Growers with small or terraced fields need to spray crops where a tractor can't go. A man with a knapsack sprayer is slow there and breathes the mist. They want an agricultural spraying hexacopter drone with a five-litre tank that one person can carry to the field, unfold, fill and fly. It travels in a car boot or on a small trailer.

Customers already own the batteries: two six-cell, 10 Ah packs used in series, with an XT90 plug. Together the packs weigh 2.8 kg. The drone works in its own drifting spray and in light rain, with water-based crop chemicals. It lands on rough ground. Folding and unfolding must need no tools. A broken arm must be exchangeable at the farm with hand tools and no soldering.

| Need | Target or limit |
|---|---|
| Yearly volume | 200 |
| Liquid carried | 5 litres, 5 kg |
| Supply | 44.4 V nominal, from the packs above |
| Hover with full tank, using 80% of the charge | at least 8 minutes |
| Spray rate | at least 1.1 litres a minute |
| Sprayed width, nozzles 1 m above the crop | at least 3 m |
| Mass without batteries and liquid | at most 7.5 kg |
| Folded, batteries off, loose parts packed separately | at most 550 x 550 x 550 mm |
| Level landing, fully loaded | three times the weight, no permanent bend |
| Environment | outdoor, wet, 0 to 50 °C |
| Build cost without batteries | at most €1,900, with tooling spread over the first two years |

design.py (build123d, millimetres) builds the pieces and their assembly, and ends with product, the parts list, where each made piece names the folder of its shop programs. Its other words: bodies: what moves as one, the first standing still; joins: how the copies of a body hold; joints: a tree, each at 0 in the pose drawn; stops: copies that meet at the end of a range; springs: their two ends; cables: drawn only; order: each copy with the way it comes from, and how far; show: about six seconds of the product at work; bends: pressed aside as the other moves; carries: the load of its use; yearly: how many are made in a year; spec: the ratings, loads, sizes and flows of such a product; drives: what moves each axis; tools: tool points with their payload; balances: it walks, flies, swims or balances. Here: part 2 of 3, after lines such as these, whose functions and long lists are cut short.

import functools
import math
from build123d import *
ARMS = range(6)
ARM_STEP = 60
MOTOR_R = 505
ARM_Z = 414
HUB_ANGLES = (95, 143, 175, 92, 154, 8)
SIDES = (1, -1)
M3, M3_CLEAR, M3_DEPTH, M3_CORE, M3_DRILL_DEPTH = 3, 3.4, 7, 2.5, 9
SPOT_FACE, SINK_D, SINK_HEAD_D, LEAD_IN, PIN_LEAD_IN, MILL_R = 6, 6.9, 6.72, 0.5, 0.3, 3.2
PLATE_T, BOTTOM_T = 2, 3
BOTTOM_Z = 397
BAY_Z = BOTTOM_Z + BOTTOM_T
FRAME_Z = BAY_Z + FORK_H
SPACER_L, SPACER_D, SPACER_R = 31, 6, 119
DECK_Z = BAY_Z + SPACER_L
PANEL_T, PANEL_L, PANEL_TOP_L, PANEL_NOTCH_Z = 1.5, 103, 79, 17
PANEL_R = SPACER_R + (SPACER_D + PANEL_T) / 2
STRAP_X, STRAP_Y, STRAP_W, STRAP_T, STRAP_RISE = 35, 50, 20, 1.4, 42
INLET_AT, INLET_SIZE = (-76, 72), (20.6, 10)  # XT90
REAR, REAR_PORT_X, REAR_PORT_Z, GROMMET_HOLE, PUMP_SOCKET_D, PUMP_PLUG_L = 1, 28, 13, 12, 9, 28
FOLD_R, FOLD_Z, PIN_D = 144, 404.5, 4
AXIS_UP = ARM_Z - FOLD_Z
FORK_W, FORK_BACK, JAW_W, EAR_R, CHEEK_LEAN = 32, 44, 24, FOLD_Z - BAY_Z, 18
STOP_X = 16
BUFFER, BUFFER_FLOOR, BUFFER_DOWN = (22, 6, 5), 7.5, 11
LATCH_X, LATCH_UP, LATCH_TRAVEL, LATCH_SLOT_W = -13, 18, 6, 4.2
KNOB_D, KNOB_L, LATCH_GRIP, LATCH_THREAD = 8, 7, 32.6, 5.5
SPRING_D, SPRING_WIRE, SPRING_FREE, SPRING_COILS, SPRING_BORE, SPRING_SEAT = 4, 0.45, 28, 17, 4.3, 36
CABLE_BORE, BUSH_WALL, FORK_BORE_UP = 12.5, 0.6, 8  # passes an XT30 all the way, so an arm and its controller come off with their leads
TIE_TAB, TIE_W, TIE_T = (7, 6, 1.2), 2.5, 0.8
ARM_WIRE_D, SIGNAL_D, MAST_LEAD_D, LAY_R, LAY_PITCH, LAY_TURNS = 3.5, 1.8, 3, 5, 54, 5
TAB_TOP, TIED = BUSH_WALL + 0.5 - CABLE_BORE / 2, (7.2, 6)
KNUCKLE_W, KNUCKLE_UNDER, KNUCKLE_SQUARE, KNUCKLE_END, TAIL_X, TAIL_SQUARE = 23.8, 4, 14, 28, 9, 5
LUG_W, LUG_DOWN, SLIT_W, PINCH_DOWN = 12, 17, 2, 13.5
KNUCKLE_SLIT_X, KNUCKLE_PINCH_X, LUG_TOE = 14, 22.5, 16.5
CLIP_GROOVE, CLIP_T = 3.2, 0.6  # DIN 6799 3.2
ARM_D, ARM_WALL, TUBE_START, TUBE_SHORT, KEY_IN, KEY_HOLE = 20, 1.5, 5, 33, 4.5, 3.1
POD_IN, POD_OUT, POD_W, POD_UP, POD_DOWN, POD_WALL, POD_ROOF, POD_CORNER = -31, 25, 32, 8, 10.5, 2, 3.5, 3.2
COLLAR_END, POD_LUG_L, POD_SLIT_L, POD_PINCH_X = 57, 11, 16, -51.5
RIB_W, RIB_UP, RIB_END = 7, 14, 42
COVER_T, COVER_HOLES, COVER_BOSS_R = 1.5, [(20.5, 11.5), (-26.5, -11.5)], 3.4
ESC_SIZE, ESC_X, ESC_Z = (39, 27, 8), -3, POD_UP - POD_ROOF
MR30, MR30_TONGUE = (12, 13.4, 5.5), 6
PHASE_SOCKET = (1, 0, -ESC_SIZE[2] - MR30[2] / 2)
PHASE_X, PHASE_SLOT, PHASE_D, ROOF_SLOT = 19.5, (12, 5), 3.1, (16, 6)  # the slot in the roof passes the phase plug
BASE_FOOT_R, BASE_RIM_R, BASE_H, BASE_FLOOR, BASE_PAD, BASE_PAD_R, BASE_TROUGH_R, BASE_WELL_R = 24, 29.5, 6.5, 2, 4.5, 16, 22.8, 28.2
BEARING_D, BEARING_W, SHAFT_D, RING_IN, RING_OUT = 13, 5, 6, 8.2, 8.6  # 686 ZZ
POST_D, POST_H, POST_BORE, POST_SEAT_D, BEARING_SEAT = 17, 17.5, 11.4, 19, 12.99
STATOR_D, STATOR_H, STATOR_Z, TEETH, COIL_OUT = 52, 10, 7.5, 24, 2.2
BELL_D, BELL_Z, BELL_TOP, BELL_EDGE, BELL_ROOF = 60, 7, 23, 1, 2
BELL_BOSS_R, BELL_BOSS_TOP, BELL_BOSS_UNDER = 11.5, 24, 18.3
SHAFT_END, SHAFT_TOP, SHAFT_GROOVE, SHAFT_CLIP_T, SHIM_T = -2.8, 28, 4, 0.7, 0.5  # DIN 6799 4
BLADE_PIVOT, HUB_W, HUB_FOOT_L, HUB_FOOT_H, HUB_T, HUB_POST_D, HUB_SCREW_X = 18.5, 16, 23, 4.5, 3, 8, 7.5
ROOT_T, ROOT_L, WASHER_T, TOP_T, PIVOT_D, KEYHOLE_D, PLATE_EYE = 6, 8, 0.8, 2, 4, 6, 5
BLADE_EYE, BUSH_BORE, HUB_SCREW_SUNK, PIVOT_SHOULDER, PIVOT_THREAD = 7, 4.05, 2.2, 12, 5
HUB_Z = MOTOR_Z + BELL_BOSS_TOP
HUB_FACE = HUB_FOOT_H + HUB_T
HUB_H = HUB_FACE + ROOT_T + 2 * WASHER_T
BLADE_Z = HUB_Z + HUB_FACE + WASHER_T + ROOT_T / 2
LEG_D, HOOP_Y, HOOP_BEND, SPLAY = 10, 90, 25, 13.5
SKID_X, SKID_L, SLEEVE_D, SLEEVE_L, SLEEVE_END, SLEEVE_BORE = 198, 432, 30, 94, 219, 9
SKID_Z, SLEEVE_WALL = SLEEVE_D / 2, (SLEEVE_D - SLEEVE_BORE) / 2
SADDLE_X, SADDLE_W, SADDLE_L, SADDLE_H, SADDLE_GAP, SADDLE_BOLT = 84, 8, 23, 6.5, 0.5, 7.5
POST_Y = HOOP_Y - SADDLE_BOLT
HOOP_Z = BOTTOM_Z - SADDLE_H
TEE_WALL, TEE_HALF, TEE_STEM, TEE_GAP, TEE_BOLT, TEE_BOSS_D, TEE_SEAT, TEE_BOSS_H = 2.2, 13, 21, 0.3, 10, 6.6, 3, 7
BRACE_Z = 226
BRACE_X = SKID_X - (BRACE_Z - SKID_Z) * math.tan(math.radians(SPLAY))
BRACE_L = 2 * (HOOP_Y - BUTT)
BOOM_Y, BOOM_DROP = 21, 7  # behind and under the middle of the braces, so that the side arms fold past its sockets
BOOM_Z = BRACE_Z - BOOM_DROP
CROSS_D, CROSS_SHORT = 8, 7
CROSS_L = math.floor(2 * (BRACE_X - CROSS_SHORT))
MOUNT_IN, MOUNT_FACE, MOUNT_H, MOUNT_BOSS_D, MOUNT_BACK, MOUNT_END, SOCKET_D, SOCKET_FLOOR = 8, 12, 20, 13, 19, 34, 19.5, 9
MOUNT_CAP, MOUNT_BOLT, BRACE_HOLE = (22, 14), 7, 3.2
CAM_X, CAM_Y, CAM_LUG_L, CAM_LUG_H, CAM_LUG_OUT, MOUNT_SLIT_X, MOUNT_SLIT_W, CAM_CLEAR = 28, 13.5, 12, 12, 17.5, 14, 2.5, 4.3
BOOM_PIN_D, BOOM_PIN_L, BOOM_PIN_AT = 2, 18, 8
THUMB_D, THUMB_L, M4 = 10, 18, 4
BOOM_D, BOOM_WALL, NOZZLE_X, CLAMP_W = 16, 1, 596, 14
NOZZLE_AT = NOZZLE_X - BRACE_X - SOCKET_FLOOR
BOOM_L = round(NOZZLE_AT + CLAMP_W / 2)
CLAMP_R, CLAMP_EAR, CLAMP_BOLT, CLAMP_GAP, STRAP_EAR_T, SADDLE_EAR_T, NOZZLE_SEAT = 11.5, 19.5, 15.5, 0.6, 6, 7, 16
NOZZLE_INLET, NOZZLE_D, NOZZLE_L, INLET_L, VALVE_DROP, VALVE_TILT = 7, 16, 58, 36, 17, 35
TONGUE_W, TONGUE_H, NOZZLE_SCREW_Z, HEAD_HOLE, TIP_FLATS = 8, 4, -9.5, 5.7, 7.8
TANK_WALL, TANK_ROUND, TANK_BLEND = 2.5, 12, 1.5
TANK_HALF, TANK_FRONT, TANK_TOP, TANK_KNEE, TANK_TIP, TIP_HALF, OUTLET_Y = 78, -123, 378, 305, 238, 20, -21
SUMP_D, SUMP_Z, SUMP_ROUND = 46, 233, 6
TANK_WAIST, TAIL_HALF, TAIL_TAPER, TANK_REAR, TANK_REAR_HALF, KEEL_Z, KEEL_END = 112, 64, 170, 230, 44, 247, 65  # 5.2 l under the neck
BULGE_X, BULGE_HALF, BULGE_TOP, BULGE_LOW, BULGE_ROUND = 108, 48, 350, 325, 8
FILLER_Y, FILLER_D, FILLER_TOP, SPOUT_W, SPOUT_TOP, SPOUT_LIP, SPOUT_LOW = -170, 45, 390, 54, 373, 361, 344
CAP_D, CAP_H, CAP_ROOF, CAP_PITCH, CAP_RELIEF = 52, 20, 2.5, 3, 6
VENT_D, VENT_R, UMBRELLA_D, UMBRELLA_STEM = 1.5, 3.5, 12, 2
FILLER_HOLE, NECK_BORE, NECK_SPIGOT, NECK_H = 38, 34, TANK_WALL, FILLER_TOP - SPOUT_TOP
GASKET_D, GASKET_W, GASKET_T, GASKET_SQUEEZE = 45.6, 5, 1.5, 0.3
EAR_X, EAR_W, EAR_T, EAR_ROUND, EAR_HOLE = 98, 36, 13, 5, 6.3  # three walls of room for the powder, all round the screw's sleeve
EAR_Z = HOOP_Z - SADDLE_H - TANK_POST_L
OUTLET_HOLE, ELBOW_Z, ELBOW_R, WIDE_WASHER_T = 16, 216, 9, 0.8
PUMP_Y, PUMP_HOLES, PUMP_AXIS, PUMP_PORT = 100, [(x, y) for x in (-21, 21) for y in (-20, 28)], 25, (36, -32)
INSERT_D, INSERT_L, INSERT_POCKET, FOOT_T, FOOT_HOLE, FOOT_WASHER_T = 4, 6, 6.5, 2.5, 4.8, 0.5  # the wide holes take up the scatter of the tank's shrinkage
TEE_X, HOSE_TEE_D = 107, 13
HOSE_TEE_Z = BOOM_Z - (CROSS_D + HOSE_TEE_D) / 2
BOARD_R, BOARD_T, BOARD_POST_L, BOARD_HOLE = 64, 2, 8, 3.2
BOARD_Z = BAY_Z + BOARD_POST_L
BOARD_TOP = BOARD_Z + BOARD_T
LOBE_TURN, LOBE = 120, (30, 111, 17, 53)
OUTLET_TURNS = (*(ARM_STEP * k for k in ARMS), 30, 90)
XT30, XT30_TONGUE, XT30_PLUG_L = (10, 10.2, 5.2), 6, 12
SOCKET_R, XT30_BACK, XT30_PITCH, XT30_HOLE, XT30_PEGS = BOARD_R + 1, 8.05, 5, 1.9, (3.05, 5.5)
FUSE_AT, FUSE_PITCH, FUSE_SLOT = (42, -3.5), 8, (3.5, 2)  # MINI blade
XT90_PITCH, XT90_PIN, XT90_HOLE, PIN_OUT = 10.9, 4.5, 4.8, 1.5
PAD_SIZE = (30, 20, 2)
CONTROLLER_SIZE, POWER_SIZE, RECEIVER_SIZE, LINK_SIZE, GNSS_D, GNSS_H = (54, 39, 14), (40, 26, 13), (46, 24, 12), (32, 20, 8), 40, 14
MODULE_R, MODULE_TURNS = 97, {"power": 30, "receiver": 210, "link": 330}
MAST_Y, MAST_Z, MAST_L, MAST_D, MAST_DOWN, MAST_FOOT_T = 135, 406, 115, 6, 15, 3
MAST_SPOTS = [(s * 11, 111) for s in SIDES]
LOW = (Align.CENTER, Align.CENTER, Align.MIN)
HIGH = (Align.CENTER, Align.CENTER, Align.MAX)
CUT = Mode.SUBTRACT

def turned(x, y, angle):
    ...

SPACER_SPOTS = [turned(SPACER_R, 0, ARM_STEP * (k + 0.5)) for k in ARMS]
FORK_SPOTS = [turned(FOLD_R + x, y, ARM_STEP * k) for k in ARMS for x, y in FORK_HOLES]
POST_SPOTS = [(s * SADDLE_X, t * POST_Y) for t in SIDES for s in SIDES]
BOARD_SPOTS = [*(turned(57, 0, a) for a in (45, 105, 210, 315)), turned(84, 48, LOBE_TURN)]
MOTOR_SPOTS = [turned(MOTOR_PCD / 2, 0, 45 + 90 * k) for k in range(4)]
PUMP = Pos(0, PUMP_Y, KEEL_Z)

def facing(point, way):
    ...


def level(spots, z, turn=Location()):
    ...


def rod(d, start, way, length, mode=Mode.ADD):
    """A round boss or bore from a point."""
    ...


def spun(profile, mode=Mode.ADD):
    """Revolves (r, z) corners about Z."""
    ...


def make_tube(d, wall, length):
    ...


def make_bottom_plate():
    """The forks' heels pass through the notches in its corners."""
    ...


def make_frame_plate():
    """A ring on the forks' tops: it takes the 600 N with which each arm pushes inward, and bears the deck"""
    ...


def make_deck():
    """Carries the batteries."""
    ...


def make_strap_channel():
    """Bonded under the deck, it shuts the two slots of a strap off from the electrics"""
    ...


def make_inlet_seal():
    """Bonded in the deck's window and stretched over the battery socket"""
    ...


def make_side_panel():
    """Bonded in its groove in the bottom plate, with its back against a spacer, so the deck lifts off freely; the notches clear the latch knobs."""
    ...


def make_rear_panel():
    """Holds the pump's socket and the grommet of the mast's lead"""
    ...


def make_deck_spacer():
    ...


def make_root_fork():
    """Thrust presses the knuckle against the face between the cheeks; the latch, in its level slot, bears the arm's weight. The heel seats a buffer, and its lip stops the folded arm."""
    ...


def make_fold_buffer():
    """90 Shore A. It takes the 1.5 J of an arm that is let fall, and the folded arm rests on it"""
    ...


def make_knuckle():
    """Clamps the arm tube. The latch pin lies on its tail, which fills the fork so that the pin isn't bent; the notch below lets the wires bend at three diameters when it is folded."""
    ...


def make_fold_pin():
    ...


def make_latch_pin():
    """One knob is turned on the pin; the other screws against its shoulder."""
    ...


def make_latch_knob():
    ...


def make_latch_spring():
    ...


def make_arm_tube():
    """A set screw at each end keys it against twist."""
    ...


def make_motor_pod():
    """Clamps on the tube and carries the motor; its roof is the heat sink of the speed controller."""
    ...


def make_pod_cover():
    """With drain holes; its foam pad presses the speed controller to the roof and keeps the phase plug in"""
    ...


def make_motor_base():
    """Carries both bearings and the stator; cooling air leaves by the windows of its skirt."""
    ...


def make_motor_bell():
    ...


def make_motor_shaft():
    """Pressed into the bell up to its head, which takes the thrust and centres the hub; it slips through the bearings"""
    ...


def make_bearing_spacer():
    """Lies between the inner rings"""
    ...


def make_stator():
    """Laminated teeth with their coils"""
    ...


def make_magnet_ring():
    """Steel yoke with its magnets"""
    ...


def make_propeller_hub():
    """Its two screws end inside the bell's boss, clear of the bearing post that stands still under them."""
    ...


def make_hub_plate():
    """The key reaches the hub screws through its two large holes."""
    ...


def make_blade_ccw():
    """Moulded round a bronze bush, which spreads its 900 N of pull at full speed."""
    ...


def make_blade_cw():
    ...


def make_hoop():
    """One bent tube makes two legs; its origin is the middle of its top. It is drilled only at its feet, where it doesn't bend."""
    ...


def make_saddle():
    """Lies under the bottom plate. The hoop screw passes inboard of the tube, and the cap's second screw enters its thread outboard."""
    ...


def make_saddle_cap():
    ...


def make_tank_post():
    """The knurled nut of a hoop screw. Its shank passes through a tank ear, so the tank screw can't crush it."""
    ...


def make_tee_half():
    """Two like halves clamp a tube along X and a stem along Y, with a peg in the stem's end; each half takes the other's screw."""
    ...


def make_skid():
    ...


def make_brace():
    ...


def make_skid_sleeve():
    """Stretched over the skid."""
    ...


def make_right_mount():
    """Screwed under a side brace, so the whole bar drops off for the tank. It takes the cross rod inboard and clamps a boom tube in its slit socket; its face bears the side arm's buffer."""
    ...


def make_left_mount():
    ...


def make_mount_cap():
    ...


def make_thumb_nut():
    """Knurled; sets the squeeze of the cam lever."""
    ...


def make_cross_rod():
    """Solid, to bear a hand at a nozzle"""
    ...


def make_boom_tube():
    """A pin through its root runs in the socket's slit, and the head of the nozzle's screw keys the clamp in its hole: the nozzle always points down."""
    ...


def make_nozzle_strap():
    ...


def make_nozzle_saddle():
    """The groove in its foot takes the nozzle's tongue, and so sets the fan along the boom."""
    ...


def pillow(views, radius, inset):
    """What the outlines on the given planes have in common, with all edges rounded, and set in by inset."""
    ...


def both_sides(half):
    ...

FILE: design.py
def tank_body(inset):
    """Hopper with a bulge on each side between the hoops, the filler spout at the front, and a round sump."""
    nose = FILLER_Y - SPOUT_W / 2
    hopper = pillow([
        (Plane.XY, both_sides([(TANK_HALF, TANK_FRONT), (TANK_HALF, TANK_WAIST), (TAIL_HALF, TANK_WAIST + TANK_HALF - TAIL_HALF), (TAIL_HALF, TAIL_TAPER), (TANK_REAR_HALF, TANK_REAR)])),
        (Plane.XZ, both_sides([(TIP_HALF, TANK_TIP), (TANK_HALF, TANK_KNEE), (TANK_HALF, TANK_TOP)])),
        (Plane.YZ, [(OUTLET_Y - TIP_HALF, TANK_TIP), (OUTLET_Y + TIP_HALF, TANK_TIP), (KEEL_END, KEEL_Z), (TANK_REAR, KEEL_Z), (TANK_REAR, TANK_TOP), (TANK_FRONT, TANK_TOP), (TANK_FRONT, TANK_KNEE + 2)]),
    ], TANK_ROUND, inset)
    bulges = pillow([
        (Plane.XY, both_sides([(BULGE_X, -BULGE_HALF), (BULGE_X, BULGE_HALF)])),
        (Plane.XZ, both_sides([(40, BULGE_LOW - 58), (BULGE_X, BULGE_LOW), (BULGE_X, BULGE_TOP), (40, BULGE_TOP + 22)])),
    ], BULGE_ROUND, inset)
    with BuildPart(mode=Mode.PRIVATE) as spout:
        with BuildSketch(Plane.XY.offset(SPOUT_LOW - 10)):
            with Locations((0, FILLER_Y + 40)):
                SlotCenterToCenter(80, SPOUT_W - 2 * inset, rotation=90)
        extrude(amount=SPOUT_TOP - inset - SPOUT_LOW + 10)
        split(bisect_by=Plane((0, nose, SPOUT_LIP), z_dir=(0, SPOUT_LIP - SPOUT_LOW, TANK_FRONT - nose)).offset(inset))
        split(bisect_by=Plane.XZ.offset(-TANK_FRONT - 25))
        fillet([e for e in spout.edges() if e.center().Y < TANK_FRONT + 20 and e.bounding_box().size.Y > 1], 4 - inset)
    with BuildPart(mode=Mode.PRIVATE) as sump:
        rod(SUMP_D - 2 * inset, (0, OUTLET_Y, SUMP_Z + inset), (0, 0, 1), SUMP_D)
        fillet(sump.edges().sort_by(Axis.Z)[0], SUMP_ROUND - inset)
    with BuildPart(mode=Mode.PRIVATE) as body:
        add(hopper)
        for swelling in (bulges, spout.part, sump.part):
            add(swelling)
            fillet(body.edges(Select.NEW), TANK_BLEND + inset)
    return body.part


def tank_ears(inset):
    """Hollow, with a moulded sleeve round each screw."""
    with BuildPart(mode=Mode.PRIVATE) as ears:
        with BuildSketch(Plane.XY.offset(EAR_Z - EAR_T + inset)):
            with Locations((0, POST_Y), (0, -POST_Y)):
                SlotOverall(2 * (EAR_X - inset), EAR_W - 2 * inset)
        extrude(amount=EAR_T - 2 * inset)
        fillet(ears.edges().filter_by(Plane.XY), EAR_ROUND - inset)
        with Locations(*POST_SPOTS):
            Hole(EAR_HOLE / 2 + inset, 2 * EAR_Z)
    return ears.part


@functools.cache
def tank_shape(inset):
    """The wall closes over four blind pockets for the pump's inserts, so no screw pierces it."""
    with BuildPart(mode=Mode.PRIVATE) as shape:
        add(tank_body(inset))
        add(tank_ears(inset))
        if inset:
            fillet(shape.edges(Select.NEW), inset)
        with Locations(PUMP), Locations(*PUMP_HOLES):
            Cylinder(INSERT_D / 2 + inset, INSERT_POCKET + inset, align=LOW, mode=CUT)
        if inset:
            fillet(shape.edges(Select.LAST).group_by(Axis.Z)[-1], inset)
    return shape.part


def make_tank():
    with BuildPart() as tank:
        add(tank_shape(0))
        add(tank_shape(TANK_WALL), mode=CUT)
        rod(FILLER_HOLE, (0, FILLER_Y, SPOUT_TOP), (0, 0, -1), 2 * TANK_WALL, CUT)
        rod(OUTLET_HOLE, (0, OUTLET_Y, SUMP_Z), (0, 0, 1), 2 * TANK_WALL, CUT)
    return tank.part


def make_filler_neck():
    """M45 x 3. Driven by its thread, it is spin-welded face to face with the spout; the spigot only centres it, and ends flush inside"""
    r, spigot, bore = FILLER_D / 2, FILLER_HOLE / 2, NECK_BORE / 2
    with BuildPart() as neck:
        spun([(bore, -NECK_SPIGOT), (spigot - 0.8, -NECK_SPIGOT), (spigot, 0.8 - NECK_SPIGOT), (spigot, 0), (r, 0), (r, NECK_H - 1.8), (r - 1.8, NECK_H), (bore, NECK_H)])
    return neck.part


def make_filler_cap():
    """M45 x 3 on the neck, knurled; the vent valve covers its two air holes."""
    r, bore, under = CAP_D / 2, FILLER_D / 2, CAP_H - CAP_ROOF
    with BuildPart() as cap:
        spun([(bore, 0), (r, 0), (r, CAP_H - 2), (r - 2, CAP_H), (UMBRELLA_STEM / 2, CAP_H), (UMBRELLA_STEM / 2, under), (GASKET_D / 2, under), (GASKET_D / 2, under - CAP_RELIEF), (bore, under - CAP_RELIEF)])
        with GridLocations(2 * VENT_R, 0, 2, 1):
            Hole(VENT_D / 2)
    return cap.part


def make_cap_gasket():
    return make_tube(GASKET_D, GASKET_W, GASKET_T)


# ---------------------------------------------------------------- board
def board_outline():
    x0, x1, y0, y1 = LOBE
    with BuildSketch(mode=Mode.PRIVATE) as outline:
        Circle(BOARD_R)
        with Locations(Rot(0, 0, LOBE_TURN) * Pos((x0 + x1) / 2, (y0 + y1) / 2)):
            Rectangle(x1 - x0, y1 - y0)
        fillet(outline.vertices(), 4)
    return outline.sketch


def make_distribution_board():
    """Feeds the six arms, the power module and the pump from the battery socket"""
    with BuildPart() as board:
        extrude(board_outline(), BOARD_T)
        with Locations(*BOARD_SPOTS):
            Hole(BOARD_HOLE / 2)
        with Locations(INLET_AT), GridLocations(XT90_PITCH, 0, 2, 1):
            Hole(XT90_HOLE / 2)
        for (back, half), d in (((XT30_BACK, XT30_PITCH / 2), XT30_HOLE), (XT30_PEGS, 1)):
            with Locations(*(turned(SOCKET_R - back, side * half, turn) for turn in OUTLET_TURNS for side in SIDES)):
                Hole(d / 2)
        with BuildSketch():
            with Locations(*(Rot(0, 0, turn) * Pos(*FUSE_AT) * Pos(leg, 0) for turn in OUTLET_TURNS for leg in (0, FUSE_PITCH))):
                SlotOverall(*FUSE_SLOT)
        extrude(amount=BOARD_T, mode=CUT)
    return board.part


def make_foam_pad():
    """Adhesive on both faces"""
    with BuildPart() as pad:
        with BuildSketch():
            RectangleRounded(*PAD_SIZE[:2], 2)
        extrude(amount=PAD_SIZE[2])
    return pad.part


# ---------------------------------------------------------------- standard parts
def hex_socket(flats, z, depth):
    with BuildSketch(Plane.XY.offset(z)) as socket:
        RegularPolygon(flats / 2, 6, major_radius=False)
    extrude(socket.sketch, -depth, mode=CUT)


@functools.cache
def make_button_screw(length):
    """ISO 7380 M3"""
    with BuildPart() as screw:
        spun([(0, -length), (1.15, -length), (1.5, 0.35 - length), (1.5, 0), (2.85, 0), (2.85, 0.25), (2.6, 0.66), (2, 1.25), (1.2, 1.65), (0, 1.65)])
        hex_socket(2, 1.65, 1.1)
    return screw.part


@functools.cache
def make_set_screw(d, length):
    """ISO 4026"""
    with BuildPart() as screw:
        spun([(0, -length), (0.385 * d, -length), (d / 2, 0.12 * d - length), (d / 2, 0), (0, 0)])
        hex_socket(d / 2, 0, 1.9)
    return screw.part


def make_countersunk_screw(length):
    """ISO 10642 M3"""
    with BuildPart() as screw:
        spun([(0, -length), (1.2, -length), (1.5, 0.3 - length), (1.5, -1.86), (SINK_HEAD_D / 2, 0), (0, 0)])
        hex_socket(2, 0, 1.1)
    return screw.part


def make_cap_screw(length):
    """ISO 4762 M3"""
    with BuildPart() as screw:
        spun([(0, -length), (1.15, -length), (1.5, 0.35 - length), (1.5, 0), (2.75, 0), (2.75, 2.7), (2.5, 3), (0, 3)])
        hex_socket(2.5, 3, 1.65)
    return screw.part


def make_dowel(d, length):
    """ISO 2338"""
    with BuildPart() as dowel:
        Cylinder(d / 2, length, align=LOW)
        chamfer(dowel.edges().filter_by(GeomType.CIRCLE), d / 10)
    return dowel.part


def make_insert():
    """Heat-set, M3"""
    with BuildPart() as insert:
        Cylinder(INSERT_D / 2, INSERT_L, align=HIGH)
        Hole(M3 / 2)
    return insert.part


def make_tapping_screw():
    """2.9 x 9.5"""
    with BuildPart() as screw:
        spun([(0, -9.5), (0.3, -9.5), (1.45, -7.2), (1.45, 0), (2.75, 0), (2.75, 1.4), (1.8, 2.4), (0, 2.4)])
        with Locations((0, 0, 2.4)):
            Box(3, 0.7, 1.2, align=HIGH, mode=CUT)
            Box(0.7, 3, 1.2, align=HIGH, mode=CUT)
    return screw.part


def make_blade_screw():
    """The shoulder ends short of the nut, which sets the blade's friction."""
    r, tip = PIVOT_D / 2 - 0.02, -PIVOT_SHOULDER - PIVOT_THREAD
    with BuildPart() as screw:
        spun([(0, tip), (1.15, tip), (1.5, tip + 0.35), (1.5, -PIVOT_SHOULDER), (r, -PIVOT_SHOULDER), (r, 0), (3.5, 0), (3.5, 1.4), (3, 1.9), (0, 1.9)])
        hex_socket(2, 1.9, 1.4)
    return screw.part


def make_locknut():
    """ISO 10511 M3"""
    with BuildPart() as nut:
        with BuildSketch():
            RegularPolygon(2.75, 6, major_radius=False)
        extrude(amount=2.4)
        spun([(0, 2.4), (2.6, 2.4), (2.2, 4), (0, 4)])
        Hole(M3 / 2)
    return nut.part


def make_ring(bore, outside, thick):
    return make_tube(outside, (outside - bore) / 2, thick)


def make_e_clip(groove, outside, thick):
    """DIN 6799, open toward +X"""
    with BuildPart() as clip:
        with BuildSketch():
            Circle(outside / 2)
            Circle(groove / 2, mode=CUT)
            Rectangle(outside, 0.84 * groove, align=(Align.MIN, Align.CENTER), mode=CUT)
        extrude(amount=thick)
    return clip.part


def make_module(size):
    """A cased electronic unit with a socket bay at each end."""
    with BuildPart() as unit:
        with BuildSketch():
            RectangleRounded(*size[:2], 2.5)
        extrude(amount=size[2])
        chamfer(unit.edges().group_by(Axis.Z)[-1], 0.8)
        with Locations(*((side * size[0] / 2, 0, size[2] / 2) for side in SIDES)):
            Box(1.6, size[1] - 8, size[2] - 4, mode=CUT)
    return unit.part


def mr_body(play, length, mode=Mode.ADD, plane=Plane.YZ):
    """The keyed section of a three-pole MR30 connector: one end is round, the other square. play is taken off all round."""
    wide, thick = MR30[1] - 2 * play, MR30[2] - 2 * play
    with BuildSketch(plane) as section:
        Rectangle(wide, thick)
        fillet(section.vertices().group_by(Axis.X)[0], thick / 2 - 0.1)
        fillet(section.vertices().group_by(Axis.X)[-1], thick / 3)
    extrude(section.sketch, length, mode=mode)


def make_speed_controller():
    """Its heat spreader lies at z = 0; the phase socket under it faces +X, where the bevel leaves the wires their bend"""
    with BuildPart() as unit:
        with BuildSketch():
            RectangleRounded(*ESC_SIZE[:2], 2.5)
        extrude(amount=-ESC_SIZE[2])
        with Locations(Pos(ESC_SIZE[0] / 2, 0, -ESC_SIZE[2]) * Rot(0, 45, 0)):
            Box(4.2, ESC_SIZE[1], 4.2, mode=CUT)
        shoulder = Plane(PHASE_SOCKET, x_dir=(0, 1, 0), z_dir=(1, 0, 0))
        mr_body(0, -MR30[0], plane=shoulder)
        mr_body(0.98, MR30_TONGUE, plane=shoulder)
    return unit.part


def make_phase_plug():
    with BuildPart() as plug:
        mr_body(0, MR30[0])
        mr_body(1, MR30_TONGUE, CUT)
    return plug.part


def make_gnss():
    with BuildPart() as puck:
        Cylinder(GNSS_D / 2, GNSS_H, align=LOW)
        fillet(puck.edges().sort_by(Axis.Z)[-1], 4)
    return puck.part


def make_mast_foot():
    """Its origin is on the hinge, behind the rear panel; the thumb screw clamps the mast between its cheeks"""
    under, front = BOTTOM_Z - MAST_Z, MAST_SPOTS[0][1] - MAST_Y - 5
    with BuildPart() as foot:
        with BuildSketch(Plane.YZ):
            Circle(MAST_D)
            Rectangle(2 * MAST_D, -under, align=(Align.CENTER, Align.MAX))
        extrude(amount=MAST_D + 1, both=True)
        Box(MAST_D + 0.1, 3 * MAST_D, -2 * under, mode=CUT)
        with BuildSketch(Plane.XY.offset(under)):
            with Locations((0, front)):
                RectangleRounded(32, MAST_D + 4 - front, 4, align=(Align.CENTER, Align.MIN))
            with Locations((0, SPACER_R - MAST_Y)):
                Circle(3.5, mode=CUT)
            with Locations(*((x, y - MAST_Y) for x, y in MAST_SPOTS)):
                Circle(M3_CLEAR / 2, mode=CUT)
        extrude(amount=-MAST_FOOT_T)
        rod(M3, (-MAST_D, 0, 0), (1, 0, 0), 2 * MAST_D)
        rod(11, (-MAST_D - 1, 0, 0), (-1, 0, 0), 6)
    return foot.part


def make_mast():
    """From its hinge eye along Z to the seat of the satellite receiver"""
    with BuildPart() as mast:
        spun([(0, 0), (MAST_D / 2, 0), (MAST_D / 2, MAST_L - 8), (5, MAST_L - 2), (GNSS_D / 2 - 1, MAST_L - 2), (GNSS_D / 2 - 1, MAST_L), (0, MAST_L)])
        rod(10, (-MAST_D / 2, 0, 0), (1, 0, 0), MAST_D)
        rod(M3 + 0.05, (-MAST_D, 0, 0), (1, 0, 0), 2 * MAST_D, CUT)
    return mast.part


def make_pump_socket():
    """M9, keyed; its flange lies on z = 0, outside the panel"""
    r = PUMP_SOCKET_D / 2
    with BuildPart() as socket:
        spun([(0, -9), (r - 0.4, -9), (r, -8.6), (r, 0), (6.5, 0), (6.5, 2), (r, 2), (r, 7.6), (r - 0.4, 8), (0, 8)])
    return socket.part


def make_socket_nut():
    with BuildPart() as nut:
        with BuildSketch():
            RegularPolygon(6, 6, major_radius=False)
            Circle(PUMP_SOCKET_D / 2, mode=CUT)
        extrude(amount=2.5)
    return nut.part


def make_pump_plug():
    """Its ring screws on the socket, and its gland grips the lead"""
    r = PUMP_SOCKET_D / 2
    with BuildPart() as plug:
        spun([(r, 0), (6, 0), (6, 9), (5.5, 9), (5.5, 22), (3.5, PUMP_PLUG_L), (0, PUMP_PLUG_L), (0, 6.5), (r, 6.5)])
    return plug.part


def xt_body(wide, thick, length, mode=Mode.ADD, plane=Plane.XY):
    """The keyed section of an XT connector: two corners of one end are cut."""
    with BuildSketch(plane) as section:
        Rectangle(wide, thick)
        chamfer(section.vertices().group_by(Axis.X)[0], thick / 4)
        fillet(section.vertices().group_by(Axis.X)[-1], thick / 8)
    extrude(section.sketch, length, mode=mode)


def make_battery_socket():
    high = DECK_Z + PLATE_T + 1 - BOARD_TOP
    with BuildPart() as socket:
        xt_body(*INLET_SIZE, high)
        xt_body(INLET_SIZE[0] - 2, INLET_SIZE[1] - 2, -10, CUT, Plane.XY.offset(high))
        for side in SIDES:
            rod(XT90_PIN, (side * XT90_PITCH / 2, 0, high - 1), (0, 0, -1), high - 1 + BOARD_T + PIN_OUT)
    return socket.part


def make_board_socket():
    """XT30PW-F, its shoulder at the origin and its tongue toward +X."""
    length, wide, thick = XT30
    with BuildPart() as socket:
        xt_body(wide, thick, -length, plane=Plane.YZ)
        xt_body(wide - 1.96, thick - 1.56, XT30_TONGUE, plane=Plane.YZ)
        for side in SIDES:
            rod(XT30_HOLE - 0.3, (-XT30_BACK, side * XT30_PITCH / 2, 0), (0, 0, -1), thick / 2 + BOARD_T + PIN_OUT)
    return socket.part


def make_lead_plug():
    _, wide, thick = XT30
    with BuildPart() as plug:
        xt_body(wide, thick, XT30_PLUG_L, plane=Plane.YZ)
        xt_body(wide - 2, thick - 1.6, XT30_TONGUE, CUT, Plane.YZ)
    return plug.part


def make_grommet(hole, wall, bore, lip):
    """Its groove lies from z = 0 to the wall's thickness."""
    r = hole / 2
    with BuildPart() as grommet:
        spun([(bore / 2, -lip), (r + 2, -lip), (r + 2, 0), (r, 0), (r, wall), (r + 1.2, wall), (r, wall + 1.5), (bore / 2, wall + 1.5)])
    return grommet.part


def make_cable_bush(length):
    """Bonded into a cable bore; its flange lies under z = 0"""
    r, bore = CABLE_BORE / 2 - 0.03, CABLE_BORE / 2 - BUSH_WALL
    with BuildPart() as bush:
        spun([(bore + 0.5, -1), (r + 1, -1), (r + 1, 0), (r, 0), (r, length), (bore, length), (bore, -0.5)])
    return bush.part


def make_fork_bush():
    """The arm's leads are tied to the tab on its flange, so that folding draws on their slack and never on the plug"""
    long, wide, thick = TIE_TAB
    with BuildPart() as bush:
        add(make_cable_bush(FORK_BACK - STOP_X - 0.5))
        with Locations((0, TAB_TOP, -0.5)):
            Box(wide, thick, long, align=(Align.CENTER, Align.MAX, Align.MAX))
        with Locations((0, TAB_TOP, -0.5 - long)):
            Box(wide, thick + TIE_T, 1, align=(Align.CENTER, Align.MAX, Align.MIN))
    return bush.part


def make_phase_grommet():
    """Takes the three phase wires through the motor's base, and reaches into the pod's roof"""
    with BuildPart() as grommet:
        with BuildSketch(Plane.XY.offset(-POD_ROOF)):
            SlotOverall(PHASE_SLOT[0] + 0.3, PHASE_SLOT[1] + 0.3, rotation=90)
        extrude(amount=POD_ROOF + BASE_FLOOR)
        with BuildSketch(Plane.XY.offset(BASE_FLOOR)):
            SlotOverall(PHASE_SLOT[0] + 1.4, PHASE_SLOT[1] + 1, rotation=90)
        extrude(amount=1)
        with BuildSketch():
            SlotOverall(3 * PHASE_D + 0.3, PHASE_D + 0.3, rotation=90)
        extrude(amount=2 * POD_ROOF, both=True, mode=CUT)
    return grommet.part


def make_tube_plug():
    """Its ribs press into the tube above z = 0; they are 0.4 wider when free, and drawn as squeezed"""
    r = BOOM_D / 2 - BOOM_WALL + 0.03
    with BuildPart() as plug:
        spun([(0, -1.5), (BOOM_D / 2 - 0.8, -1.5), (BOOM_D / 2, -0.7), (BOOM_D / 2, 0), (r, 0), (r, 1.2), (r - 0.6, 1.8), (r, 2.4), (r, 3.2), (r - 0.8, 4), (r - 2, 4), (r - 2, 0), (0, 0)])
    return plug.part


def make_battery_strap():
    under, knee = -PLATE_T - STRAP_T / 2 - 0.05, 1.2
    with BuildPart() as strap:
        with BuildLine(Plane.XZ, mode=Mode.PRIVATE) as path:
            FilletPolyline((-STRAP_X, 14), (-STRAP_X, under), (STRAP_X, under), (STRAP_X, 4), radius=knee)
            Spline((STRAP_X, 4), (STRAP_X - 4, 25), (2, STRAP_RISE), (9 - STRAP_X, 32), (-STRAP_X, 14), tangents=((0, 1), (0, -1)))
        with BuildSketch(Plane.XZ):
            line = Plane.XZ.to_local_coords(path.wire())
            add(Face(line.offset_2d(STRAP_T / 2)))
            add(Face(line.offset_2d(-STRAP_T / 2)), mode=CUT)
        extrude(amount=STRAP_W / 2, both=True)
        with BuildSketch(Plane.XY.offset(3)):
            with Locations((-STRAP_X, 0)):
                RectangleRounded(9, STRAP_W + 6, 2.5)
        extrude(amount=10)
        with Locations((-STRAP_X - 3, 0, 8), (3 - STRAP_X, 0, 8)):
            Box(4, STRAP_W, 4, mode=CUT)
    return strap.part


def make_cam_lever():
    """Shut, with its M4 stud down through the lugs; lever and stud are drawn as one"""
    with BuildPart() as lever:
        rod(M4, (0, 0, 0), (0, 0, -1), CAM_LUG_H + THUMB_L - 2)
        Cylinder(4, 3, align=LOW)
        with BuildSketch(Plane.YZ):
            with Locations((0, 7.5)):
                Circle(5.5)
            with Locations((-3, 16)):
                SlotOverall(20, 6, rotation=105)
        extrude(amount=5.5, both=True)
        with Locations((0, -4, 23)):
            Box(5, 12, 8, mode=CUT)
        rod(5, (-6.3, 0, 7.5), (1, 0, 0), 12.6)
    return lever.part


VALVE = Pos(0, 0, -VALVE_DROP) * Rot(0, -90 - VALVE_TILT, 0)


def make_nozzle_body():
    """Hangs by one screw in the brass insert of its tongue; the inlet and the anti-drip valve point to -X."""
    with BuildPart() as body:
        rod(NOZZLE_D, (0, 0, 0), (0, 0, -1), NOZZLE_L)
        Box(CLAMP_W - 1, TONGUE_W - 0.1, TONGUE_H - 0.1, align=LOW)
        rod(11, (13, 0, -NOZZLE_INLET), (-1, 0, 0), INLET_L + 13)
        with Locations(VALVE):
            Cylinder(7.5, 32, align=LOW)
        with Locations(VALVE * Pos(0, 0, 22)):
            Cylinder(10, 10, align=LOW)
        rod(M3, (0, 0, TONGUE_H), (0, 0, -1), M3_DEPTH, CUT)
        rod(7, (-INLET_L, 0, -NOZZLE_INLET), (1, 0, 0), 6, CUT)
        rod(4, (-INLET_L, 0, -NOZZLE_INLET), (1, 0, 0), INLET_L + 2, CUT)
        rod(3, (0, 0, -NOZZLE_INLET), (0, 0, -1), VALVE_DROP - NOZZLE_INLET + 1, CUT)
        with Locations(VALVE * Pos(0, 0, -1), VALVE * Pos(-4.5, 0, 6)):
            Cylinder(1.5, 33, align=LOW, mode=CUT)
        rod(3, (-2.5, 0, -VALVE_DROP - 7), (0, 0, -1), 20, CUT)
        rod(10, (0, 0, -NOZZLE_L), (0, 0, 1), 20, CUT)
    return body.part


def make_valve_diaphragm():
    with BuildPart() as diaphragm:
        spun([(0, 0), (10, 0), (10, 1), (3.5, 1), (3.5, 3), (0, 3)])
    return diaphragm.part


def make_valve_cap():
    """Holds the diaphragm's rim, and its spring."""
    with BuildPart() as cap:
        spun([(10, -7), (13, -7), (13, 5), (9, 11), (0, 11), (0, 9), (7, 9), (8, 1), (10, 1)])
        with PolarLocations(13.6, 10):
            Cylinder(1.3, 14, mode=CUT)
    return cap.part


def make_nozzle_cap():
    """Quarter-turn cap; its slot holds the tip by the flats."""
    with BuildPart() as cap:
        spun([(NOZZLE_D / 2, 9), (11.5, 9), (11.5, -1), (9.5, -4), (8.5, -10), (4.5, -10), (4.5, -3), (NOZZLE_D / 2, -3)])
        with Locations(*((0, side * (TIP_FLATS / 2 + 1), -3) for side in SIDES)):
            Box(6, 2, 7, align=HIGH)
        with PolarLocations(12, 2, 20):
            with Locations((0, 0, 4)):
                Box(3, 4, 10)
    return cap.part


def make_nozzle_tip():
    """110 degree flat fan tip under its strainer; slit and flats lie along the boom."""
    with BuildPart() as tip:
        spun([(0.5, -13), (3, -13), (4.5, -11), (4.5, -3), (7.5, -3), (7.5, 0), (4, 0), (4, 16), (3.3, 16), (3.3, -9), (0.5, -11)])
        with Locations((0, 0, -13)):
            Box(10, 1, 2, mode=CUT)
        with Locations(*((0, side * (TIP_FLATS / 2 + 1), -3) for side in SIDES)):
            Box(10, 2, 10, align=HIGH, mode=CUT)
    return tip.part


def make_hose_fitting():
    with BuildPart() as fitting:
        with BuildSketch():
            RegularPolygon(5.3, 6, major_radius=False)
        extrude(amount=5)
        spun([(0, -6), (3.5, -6), (3.5, 0), (5.2, 0), (5.2, 13), (0, 13)])
        Hole(2)
        rod(8, (0, 0, 13), (0, 0, -1), 5, CUT)
    return fitting.part


def make_collet(hose):
    """Release ring of a push-in fitting."""
    r = hose / 2
    with BuildPart() as collet:
        spun([(r, -5), (r + 1, -5), (r + 1, 1.5), (r + 3.3, 1.5), (r + 3.3, 4), (r, 4)])
    return collet.part


def make_vent_valve():
    """Umbrella valve under the cap's roof: it lets air in, and no liquid out when the drone leans"""
    stem = UMBRELLA_STEM / 2
    with BuildPart() as valve:
        spun([(0, -1.2), (2, -1.2), (UMBRELLA_D / 2, -0.4), (UMBRELLA_D / 2, 0), (stem, 0), (stem, CAP_ROOF), (stem + 0.6, CAP_ROOF), (0.7, CAP_ROOF + 1.2), (0, CAP_ROOF + 1.2)])
    return valve.part

def make_outlet_elbow():
    """Its barbed stem squeezes the tank's grommet by a sixth, and ends in a strainer; the hose leaves toward -X."""
    rise = SUMP_Z - ELBOW_Z
    with BuildPart() as elbow:
        spun([(0, -7), (5, -7), (7, -5), (7, 6), (ELBOW_R, 10), (ELBOW_R, rise - 2), (5.5, rise - 2), (5.5, rise + 4), (6.1, rise + 4), (5.2, rise + 5.6), (5.2, rise + 19), (0, rise + 19)])
        rod(14.5, (0, 0, 0), (-1, 0, 0), 18)
        rod(7, (0, 0, -3), (0, 0, 1), rise + 21, CUT)
        rod(6, (0, 0, 0), (-1, 0, 0), 18, CUT)
        rod(10, (-18, 0, 0), (1, 0, 0), 5, CUT)
        with Locations(*((0, 0, rise + z) for z in (6.5, 9, 11.5, 14, 16.5))):
            Box(4, 12, 0.8, mode=CUT)
    return elbow.part


def make_hose_tee():
    """Push-in tee, with a flow sensor in its inlet toward +Y."""
    with BuildPart() as tee:
        rod(HOSE_TEE_D, (-18, 0, 0), (1, 0, 0), 36)
        rod(HOSE_TEE_D, (-21, 0, 0), (1, 0, 0), 2)
        rod(HOSE_TEE_D, (19, 0, 0), (1, 0, 0), 2)
        rod(9, (-20, 0, 0), (1, 0, 0), 40)
        rod(12, (0, 0, 0), (0, 1, 0), 28)
        rod(13, (0, 14, -7), (0, 0, 1), 15)
        rod(4, (-21, 0, 0), (1, 0, 0), 42, CUT)
        rod(3.9, (0, 0, 0), (0, 1, 0), 28, CUT)
    return tee.part


def make_cable_tie():
    """Round the cross rod, at the origin, and the tee under it."""
    drop, t = BOOM_Z - HOSE_TEE_Z, 1
    lean = math.asin((HOSE_TEE_D - CROSS_D) / 2 / drop)
    with BuildPart() as tie:
        with BuildSketch(Plane.YZ):
            for grow, mode in ((t, Mode.ADD), (0, CUT)):
                top, low = CROSS_D / 2 + grow, HOSE_TEE_D / 2 + grow
                Circle(top, mode=mode)
                with Locations((0, -drop)):
                    Circle(low, mode=mode)
                Polygon(*both_sides([(low * math.cos(lean), low * math.sin(lean) - drop), (top * math.cos(lean), top * math.sin(lean))]), align=None, mode=mode)
            with Locations((0, CROSS_D / 2 + 0.5)):
                Rectangle(4, 3, align=(Align.CENTER, Align.MIN))
                Rectangle(1, 7, align=(Align.CENTER, Align.MIN))
        extrude(amount=1.25, both=True)
    return tie.part


def make_lead_tie(wide, high, corner):
    """Drawn tight round leads that fill wide by high, with its head toward +Y"""
    with BuildPart() as tie:
        with BuildSketch():
            RectangleRounded(wide + 2 * TIE_T, high + 2 * TIE_T, corner + TIE_T)
            with Locations((0, high / 2)):
                Rectangle(4, 3, align=(Align.CENTER, Align.MIN))
            RectangleRounded(wide, high, corner, mode=CUT)
        extrude(amount=TIE_W / 2, both=True)
    return tie.part


def make_pump_housing():
    """Foot at z = 0, the head with its two push-in ports toward -Y, the motor behind it"""
    reach, port_y = PUMP_PORT
    with BuildPart() as pump:
        with BuildSketch():
            with Locations((0, 4)):
                RectangleRounded(54, 60, 5)
        extrude(amount=-FOOT_T)
        with Locations((0, 4, -1)):
            Box(16, 44, 10, align=HIGH)
        rod(34, (0, -10, -PUMP_AXIS), (0, 1, 0), 58)
        with BuildSketch(Plane.XZ.offset(8)):
            with Locations((0, -PUMP_AXIS)):
                RectangleRounded(34.5, 38, 8)
        extrude(amount=34)
        rod(10, (-reach, port_y, -PUMP_AXIS), (1, 0, 0), 2 * reach)
        rod(14, (3.5 - reach, port_y, -PUMP_AXIS), (1, 0, 0), 2 * reach - 7)
        for side in SIDES:
            rod(14, (side * reach, port_y, -PUMP_AXIS), (-side, 0, 0), 2)
            rod(5, (side * reach, port_y, -PUMP_AXIS), (-side, 0, 0), reach - 2, CUT)
        rod(20, (0, port_y - 3, -PUMP_AXIS), (0, 1, 0), 7, CUT)
        rod(24, (0, 2, -PUMP_AXIS), (0, 1, 0), 34, CUT)
        rod(5.04, (0, -22, -PUMP_AXIS), (0, 1, 0), 64, CUT)
        rod(18, (0, -20, -PUMP_AXIS), (0, 1, 0), 10, CUT)
        rod(3, (0, -15, -PUMP_AXIS), (0, 0, -1), 20, CUT)
        with Locations(*PUMP_HOLES):
            Cylinder(FOOT_HOLE / 2, FOOT_T, align=HIGH, mode=CUT)
    return pump.part


def make_pump_rotor():
    """Motor rotor, shaft and the eccentric that works the diaphragm"""
    with BuildPart() as rotor:
        rod(5, (0, -21.8, 0), (0, 1, 0), 63.6)
        rod(23, (0, 3, 0), (0, 1, 0), 32)
        rod(13, (1.5, -18, 0), (0, 1, 0), 6)
    return rotor.part


# ---------------------------------------------------------------- places
X, Y, Z = Vector(1, 0, 0), Vector(0, 1, 0), Vector(0, 0, 1)
FLIP = Rot(180, 0, 0)
FOLDS = [Rot(0, 0, ARM_STEP * k) * Pos(FOLD_R, 0, FOLD_Z) for k in ARMS]
PODS = [Rot(0, 0, ARM_STEP * k) * Pos(MOTOR_R, 0, ARM_Z) for k in ARMS]
MOTORS = [pod * Pos(0, 0, POD_UP) for pod in PODS]
ROTORS = [motor * Rot(0, 0, HUB_ANGLES[k] - ARM_STEP * k) for k, motor in enumerate(MOTORS)]
HUBS = [rotor * Pos(0, 0, BELL_BOSS_TOP) for rotor in ROTORS]
PIVOTS = [[hub * Rot(0, 0, turn) * Pos(BLADE_PIVOT, 0, 0) for turn in (0, 180)] for hub in HUBS]
LEG_WAYS = {s: Vector(-s * math.sin(math.radians(SPLAY)), 0, math.cos(math.radians(SPLAY))) for s in SIDES}
ACROSS_LEG = {s: Y.cross(LEG_WAYS[s]) for s in SIDES}
TEES = [
    *(Plane((s * SKID_X, t * HOOP_Y, SKID_Z), x_dir=Y, z_dir=ACROSS_LEG[s]).location for s in SIDES for t in SIDES),
    *(Plane((s * BRACE_X, t * HOOP_Y, BRACE_Z), x_dir=LEG_WAYS[s], z_dir=LEG_WAYS[s].cross(Y * -t)).location for s in SIDES for t in SIDES),
]
TEE_HALVES = [tee * Rot(0, turn, 0) for tee in TEES for turn in (0, 180)]
HANDS = [Rot(0, 0, 0), Rot(0, 0, 180)]
SADDLES = [Pos(s * SADDLE_X, t * HOOP_Y, HOOP_Z) * hand for t, hand in zip(SIDES, HANDS) for s in SIDES]
BRACES = [hand * Pos(BRACE_X, 0, BRACE_Z) for hand in HANDS]
MOUNTS = [Pos(0, BOOM_Y, 0) * brace for brace in BRACES]
CAMS = [Pos(s * (BRACE_X + CAM_X), BOOM_Y + CAM_Y, BOOM_Z) for s in SIDES]
CLAMPS = [Pos(0, BOOM_Y, BOOM_Z) * hand * Pos(NOZZLE_X, 0, 0) for hand in HANDS]
NOZZLES = [clamp * Pos(0, 0, -NOZZLE_SEAT) for clamp in CLAMPS]
SOCKETS = [Rot(0, 0, turn) * Pos(SOCKET_R, 0, BOARD_TOP + XT30[2] / 2) for turn in OUTLET_TURNS]
MODULES = {name: Rot(0, 0, turn) * Pos(MODULE_R, 0, BAY_Z) * Rot(0, 0, 90) for name, turn in MODULE_TURNS.items()}
PANELS = [Rot(0, 0, ARM_STEP * (k + 0.5)) * Plane((PANEL_R - PANEL_T / 2, 0, BAY_Z), x_dir=Y, z_dir=X).location for k in ARMS]
PUMP_PLACE, GROMMET_PLACE = (PANELS[REAR] * Pos(side * REAR_PORT_X, REAR_PORT_Z, PANEL_T) for side in SIDES)
MAST = Pos(0, MAST_Y, MAST_Z) * Rot(-90 - MAST_DOWN, 0, 0)
BUSHES = [fold * Plane((-FORK_BACK, 0, FORK_BORE_UP), x_dir=Y, z_dir=X).location for fold in FOLDS]
ESCS = [pod * Pos(ESC_X, 0, ESC_Z) for pod in PODS]
# The side arms have their buffers on the boom mounts, the others in their forks
BUFFERS = [Plane((-BUFFER_FLOOR, 0, -BUFFER_DOWN) if k % 3 else (BRACE_X + MOUNT_FACE - FOLD_R, 0, BOOM_Z - FOLD_Z), x_dir=Y, z_dir=X).location for k in ARMS]
ON_PAD = Pos(0, 0, PAD_SIZE[2])
CAP_Z = FILLER_TOP - GASKET_SQUEEZE + GASKET_T + CAP_ROOF - CAP_H


def copies(piece, places):
    return [place * piece for place in places]


def each(frames, *spots):
    return [frame * spot for frame in frames for spot in spots]


if __name__ == "__main__":
    screw = make_button_screw
    locknut, washer = make_locknut(), make_ring(3.2, 9, WIDE_WASHER_T)
    bearings = each(MOTORS, Pos(0, 0, 0), Pos(0, 0, POST_H - BEARING_W))
    pivots = [pivot for pair in PIVOTS for pivot in pair]
    sunk = (SINK_D - SINK_HEAD_D) / 2
    blade_up = Pos(0, 0, BLADE_Z - HUB_Z)
    inlets = each(NOZZLES, facing((-INLET_L, 0, -NOZZLE_INLET), -X))
    straps = [Pos(0, t * STRAP_Y, DECK_Z + PLATE_T) for t in SIDES]
    assembly = Compound(children=[
        Pos(0, 0, BOTTOM_Z) * make_bottom_plate(),  # Bottom plate-1
        Pos(0, 0, FRAME_Z) * make_frame_plate(),  # Frame plate-1
        Pos(0, 0, DECK_Z) * make_deck(),  # Deck-1
        *copies(make_side_panel(), [place for k, place in enumerate(PANELS) if k != REAR]),  # Side panel
        PANELS[REAR] * make_rear_panel(),  # Rear panel-1
        *copies(make_deck_spacer(), level(SPACER_SPOTS, BAY_Z)),  # Deck spacer
        *copies(screw(8), level(SPACER_SPOTS, BOTTOM_Z, FLIP) + level(SPACER_SPOTS, DECK_Z + PLATE_T)),  # Spacer screw, thread lock
        *copies(make_battery_strap(), straps),  # Battery strap
        *copies(make_strap_channel(), each(straps, Pos(0, 0, -PLATE_T))),  # Strap channel
        Pos(*INLET_AT, DECK_Z) * make_inlet_seal(),  # Inlet seal-1
        *copies(make_root_fork(), FOLDS),  # Root fork
        *copies(make_fold_buffer(), [fold * place for fold, place in zip(FOLDS, BUFFERS)]),  # Fold buffer
        *copies(screw(8), level(FORK_SPOTS, BOTTOM_Z, FLIP)),  # Fork screw, thread lock
        *copies(make_countersunk_screw(10), level(FORK_SPOTS, DECK_Z - sunk)),  # Frame screw, thread lock
        *copies(make_fold_pin(), each(FOLDS, facing((0, FORK_W / 2, 0), Y))),  # Fold pin
        *copies(make_e_clip(CLIP_GROOVE, 7, CLIP_T), each(FOLDS, Plane((0, -FORK_W / 2 - 0.22, 0), x_dir=-X, z_dir=-Y).location)),  # Fold pin clip
        *copies(make_latch_pin(), each(FOLDS, facing((LATCH_X, 0, LATCH_UP), Y))),  # Latch pin
        *copies(make_latch_knob(), each(FOLDS, facing((LATCH_X, -LATCH_GRIP / 2, LATCH_UP), -Y))),  # Latch knob
        *copies(make_latch_spring(), each(FOLDS, facing((-SPRING_SEAT, 0, LATCH_UP), X))),  # Latch spring
        *copies(make_knuckle(), FOLDS),  # Knuckle
        *copies(make_fork_bush(), BUSHES),  # Fork bush
        *copies(make_lead_tie(*TIED, 0.6), each(BUSHES, Pos(0, TAB_TOP - TIE_TAB[2] + TIED[1] / 2, -TIE_TAB[0] / 2 - 0.5))),  # Arm lead tie
        *copies(make_cable_bush(TUBE_START + KNUCKLE_UNDER), each(FOLDS, facing((TUBE_START, 0, AXIS_UP), -X))),  # Arm bush
        *copies(make_cable_bush(TUBE_SHORT + POD_IN + POD_WALL - 0.5), each(PODS, facing((-TUBE_SHORT, 0, 0), X))),  # Pod bush
        *copies(make_arm_tube(), each(FOLDS, Plane((TUBE_START, 0, AXIS_UP), x_dir=-Z, z_dir=X).location)),  # Arm tube
        *copies(make_motor_pod(), PODS),  # Motor pod
        *copies(screw(12), each(FOLDS, facing((KNUCKLE_PINCH_X, -LUG_W / 2, AXIS_UP - PINCH_DOWN), -Y)) + each(PODS, facing((POD_PINCH_X, -LUG_W / 2, -PINCH_DOWN), -Y))),  # Pinch screw, thread lock
        *copies(make_set_screw(M3, 5), each(FOLDS, Pos(TUBE_START + KEY_IN, 0, -KNUCKLE_UNDER) * FLIP) + each(PODS, Pos(-TUBE_SHORT - KEY_IN, 0, RIB_UP))),  # Key screw, thread lock
        *copies(make_pod_cover(), each(PODS, Pos(0, 0, -POD_DOWN - COVER_T))),  # Pod cover
        *copies(screw(6), each(PODS, *level(COVER_HOLES, -POD_DOWN - COVER_T, FLIP))),  # Cover screw, thread lock
        *copies(make_speed_controller(), ESCS),  # Speed controller
        *copies(make_phase_plug(), each(ESCS, Pos(PHASE_SOCKET))),  # Phase plug
        *copies(make_motor_base(), MOTORS),  # Motor base
        *copies(make_countersunk_screw(8), each(MOTORS, *level(MOTOR_SPOTS, sunk - POD_ROOF, FLIP))),  # Motor screw, thread lock
        *copies(make_phase_grommet(), each(MOTORS, Pos(PHASE_X, 0, 0))),  # Phase grommet
        *copies(make_stator(), each(MOTORS, Pos(0, 0, STATOR_Z))),  # Motor stator
        *copies(make_ring(RING_OUT, BEARING_D, BEARING_W), bearings),  # Bearing outer ring
        *copies(make_ring(SHAFT_D, RING_IN, BEARING_W), bearings),  # Bearing inner ring
        *copies(make_motor_shaft(), ROTORS),  # Motor shaft
        *copies(make_e_clip(SHAFT_GROOVE, 9, SHAFT_CLIP_T), each(MOTORS, Pos(0, 0, -SHIM_T - SHAFT_CLIP_T - 0.07))),  # Shaft clip
        *copies(make_ring(SHAFT_D + 0.05, 8, SHIM_T), each(MOTORS, Pos(0, 0, -SHIM_T - 0.02))),  # Shaft shim
        *copies(make_bearing_spacer(), each(MOTORS, Pos(0, 0, BEARING_W))),  # Bearing spacer
        *copies(make_motor_bell(), ROTORS),  # Motor bell
        *copies(make_magnet_ring(), each(ROTORS, Pos(0, 0, BELL_Z))),  # Magnet rotor
        *copies(make_propeller_hub(), HUBS),  # Propeller hub
        *copies(screw(10), each(HUBS, *(Pos(s * HUB_SCREW_X, 0, HUB_FACE - HUB_SCREW_SUNK) for s in SIDES))),  # Hub screw, thread lock
        *copies(make_hub_plate(), each(HUBS, Pos(0, 0, HUB_H))),  # Hub plate
        *copies(make_blade_ccw(), [pivot * blade_up for pair in PIVOTS[0::2] for pivot in pair]),  # Propeller blade CCW
        *copies(make_blade_cw(), [pivot * blade_up for pair in PIVOTS[1::2] for pivot in pair]),  # Propeller blade CW
        *copies(make_ring(BUSH_BORE, BLADE_EYE, ROOT_T), each(pivots, Pos(0, 0, HUB_FACE + WASHER_T))),  # Blade bush
        *copies(make_ring(4.3, 9, WASHER_T), each(pivots, Pos(0, 0, HUB_FACE), Pos(0, 0, HUB_H - WASHER_T))),  # Friction washer
        *copies(make_blade_screw(), each(pivots, Pos(0, 0, HUB_H + TOP_T))),  # Pivot screw
        *copies(locknut, each(pivots, Pos(0, 0, HUB_FOOT_H) * FLIP)),  # Pivot nut
        *copies(make_hoop(), [Pos(0, t * HOOP_Y, HOOP_Z) for t in SIDES]),  # Leg hoop
        *copies(make_saddle(), SADDLES),  # Hoop saddle
        *copies(make_saddle_cap(), each(SADDLES, FLIP)),  # Saddle cap
        *copies(screw(12), each(SADDLES, Pos(0, SADDLE_BOLT, -SADDLE_H) * FLIP)),  # Saddle screw, thread lock
        *copies(washer, level(POST_SPOTS, BAY_Z)),  # Hoop washer
        *copies(screw(25), level(POST_SPOTS, BAY_Z + WIDE_WASHER_T)),  # Hoop screw, thread lock
        *copies(make_tank_post(), level(POST_SPOTS, EAR_Z)),  # Tank post
        *copies(make_tee_half(), TEE_HALVES),  # Tee half
        *copies(make_tapping_screw(), each(TEE_HALVES, Pos(TEE_BOLT, TEE_BOLT, TEE_SEAT))),  # Tee screw
        *copies(make_skid(), [facing((s * SKID_X, -SKID_L / 2, SKID_Z), Y) for s in SIDES]),  # Skid
        *copies(make_skid_sleeve(), [facing((s * SKID_X, t * SLEEVE_END, SKID_Z), Y * -t) for s in SIDES for t in SIDES]),  # Skid sleeve
        *copies(make_brace(), each(BRACES, Plane((0, -BRACE_L / 2, 0), x_dir=X, z_dir=Y).location)),  # Side brace
        facing((-CROSS_L / 2, BOOM_Y, BOOM_Z), X) * make_cross_rod(),  # Cross rod-1
        MOUNTS[0] * make_right_mount(),  # Boom mount right-1
        MOUNTS[1] * make_left_mount(),  # Boom mount left-1
        *copies(make_mount_cap(), each(BRACES, Rot(0, 0, 90))),  # Mount cap
        *copies(screw(18), each(BRACES, *(Pos(0, s * MOUNT_BOLT, SADDLE_H) for s in SIDES))),  # Mount screw, nylon patch
        *copies(make_cam_lever(), each(CAMS, Pos(0, 0, CAM_LUG_H / 2))),  # Cam lever
        *copies(make_thumb_nut(), each(CAMS, Pos(0, 0, -CAM_LUG_H / 2) * FLIP)),  # Thumb nut
        *copies(make_boom_tube(), each(CLAMPS, Plane((-NOZZLE_AT, 0, 0), x_dir=-Z, z_dir=X).location)),  # Boom tube
        *copies(make_dowel(BOOM_PIN_D, BOOM_PIN_L), [facing((s * (BRACE_X + SOCKET_FLOOR + BOOM_PIN_AT), BOOM_Y - BOOM_D / 2 + 0.2, BOOM_Z), Y) for s in SIDES]),  # Boom pin
        *copies(make_tube_plug(), each(MOUNTS, facing((SOCKET_FLOOR + BOOM_L, 0, -BOOM_DROP), -X))),  # Tube plug
        *copies(make_nozzle_saddle(), CLAMPS),  # Nozzle saddle
        *copies(make_nozzle_strap(), CLAMPS),  # Nozzle strap
        *copies(screw(12), each(CLAMPS, *(Pos(0, s * CLAMP_BOLT, STRAP_EAR_T) for s in SIDES))),  # Strap screw, thread lock
        *copies(make_nozzle_body(), NOZZLES),  # Nozzle body
        *copies(make_cap_screw(8), each(CLAMPS, Pos(0, 0, NOZZLE_SCREW_Z))),  # Nozzle screw
        *copies(make_valve_diaphragm(), each(NOZZLES, VALVE * Pos(0, 0, 32))),  # Valve diaphragm
        *copies(make_valve_cap(), each(NOZZLES, VALVE * Pos(0, 0, 32))),  # Valve cap
        *copies(make_nozzle_tip(), each(NOZZLES, Pos(0, 0, -NOZZLE_L))),  # Nozzle tip
        *copies(make_nozzle_cap(), each(NOZZLES, Pos(0, 0, -NOZZLE_L))),  # Nozzle cap
        *copies(make_hose_fitting(), inlets),  # Hose fitting
        *copies(make_collet(6), each(inlets, Pos(0, 0, 13))),  # Fitting collet
        Location() * make_tank(),  # Tank-1
        Pos(0, FILLER_Y, SPOUT_TOP) * make_filler_neck(),  # Filler neck-1
        Pos(0, FILLER_Y, CAP_Z) * make_filler_cap(),  # Filler cap-1
        Pos(0, FILLER_Y, FILLER_TOP - GASKET_SQUEEZE) * make_cap_gasket(),  # Cap gasket-1
        Pos(0, FILLER_Y, CAP_Z + CAP_H - CAP_ROOF) * make_vent_valve(),  # Vent valve-1
        *copies(washer, level(POST_SPOTS, EAR_Z - EAR_T, FLIP)),  # Tank washer
        *copies(screw(6), level(POST_SPOTS, EAR_Z - EAR_T - WIDE_WASHER_T, FLIP)),  # Tank screw, thread lock
        Pos(0, OUTLET_Y, SUMP_Z) * make_grommet(OUTLET_HOLE, TANK_WALL, 10, 2),  # Outlet grommet-1
        Pos(0, OUTLET_Y, ELBOW_Z) * make_outlet_elbow(),  # Outlet elbow-1
        facing((-18, OUTLET_Y, ELBOW_Z), -X) * make_collet(8),  # Elbow collet-1
        *copies(make_insert(), each([PUMP], *level(PUMP_HOLES, 0, FLIP))),  # Pump insert
        PUMP * make_pump_housing(),  # Pump housing-1
        PUMP * Pos(0, 0, -PUMP_AXIS) * make_pump_rotor(),  # Pump rotor-1
        *copies(make_ring(3.2, 7, FOOT_WASHER_T), each([PUMP], *level(PUMP_HOLES, -FOOT_T, FLIP))),  # Pump washer
        *copies(screw(8), each([PUMP], *level(PUMP_HOLES, -FOOT_T - FOOT_WASHER_T, FLIP))),  # Pump screw, thread lock
        Pos(TEE_X, BOOM_Y, HOSE_TEE_Z) * make_hose_tee(),  # Hose tee-1
        *copies(make_cable_tie(), [Pos(TEE_X + s * 9, BOOM_Y, BOOM_Z) for s in SIDES]),  # Cable tie
        Pos(0, 0, BOARD_Z) * make_distribution_board(),  # Distribution board-1
        *copies(make_ring(3.2, 6, BOARD_POST_L), level(BOARD_SPOTS, BAY_Z)),  # Board post
        *copies(screw(18), level(BOARD_SPOTS, BOTTOM_Z, FLIP)),  # Board screw
        *copies(locknut, level(BOARD_SPOTS, BOARD_TOP)),  # Board nut
        Pos(*INLET_AT, BOARD_TOP) * make_battery_socket(),  # Battery socket-1
        *copies(make_board_socket(), SOCKETS),  # Board socket
        *copies(make_lead_plug(), SOCKETS),  # Lead plug
        *copies(make_foam_pad(), [Pos(0, 0, BOARD_TOP), *MODULES.values(), MAST * Pos(0, 0, MAST_L), *each(PODS, Pos(0, 0, -POD_DOWN))]),  # Foam pad
        Pos(0, 0, BOARD_TOP) * ON_PAD * make_module(CONTROLLER_SIZE),  # Flight controller-1
        MODULES["power"] * ON_PAD * make_module(POWER_SIZE),  # Power module-1
        MODULES["receiver"] * ON_PAD * make_module(RECEIVER_SIZE),  # Radio receiver-1
        MODULES["link"] * ON_PAD * make_module(LINK_SIZE),  # Link module-1
        Pos(0, MAST_Y, MAST_Z) * make_mast_foot(),  # Mast foot-1
        MAST * make_mast(),  # Mast-1
        MAST * Pos(0, 0, MAST_L) * ON_PAD * make_gnss(),  # Satellite receiver-1
        *copies(screw(12), level(MAST_SPOTS, BOTTOM_Z - MAST_FOOT_T, FLIP)),  # Mast screw
        *copies(locknut, level(MAST_SPOTS, BAY_Z)),  # Mast nut
        PUMP_PLACE * make_pump_socket(),  # Pump socket-1
        PUMP_PLACE * Pos(0, 0, -PANEL_T) * FLIP * make_socket_nut(),  # Socket nut-1
        PUMP_PLACE * Pos(0, 0, 2) * make_pump_plug(),  # Pump plug-1
        GROMMET_PLACE * FLIP * make_grommet(GROMMET_HOLE, PANEL_T, MAST_LEAD_D, 1.5),  # Lead grommet-1
        GROMMET_PLACE * Pos(0, 0, -PANEL_T - 1.5 - TIE_W / 2) * make_lead_tie(MAST_LEAD_D, MAST_LEAD_D, 1.4),  # Lead tie-1
    ])
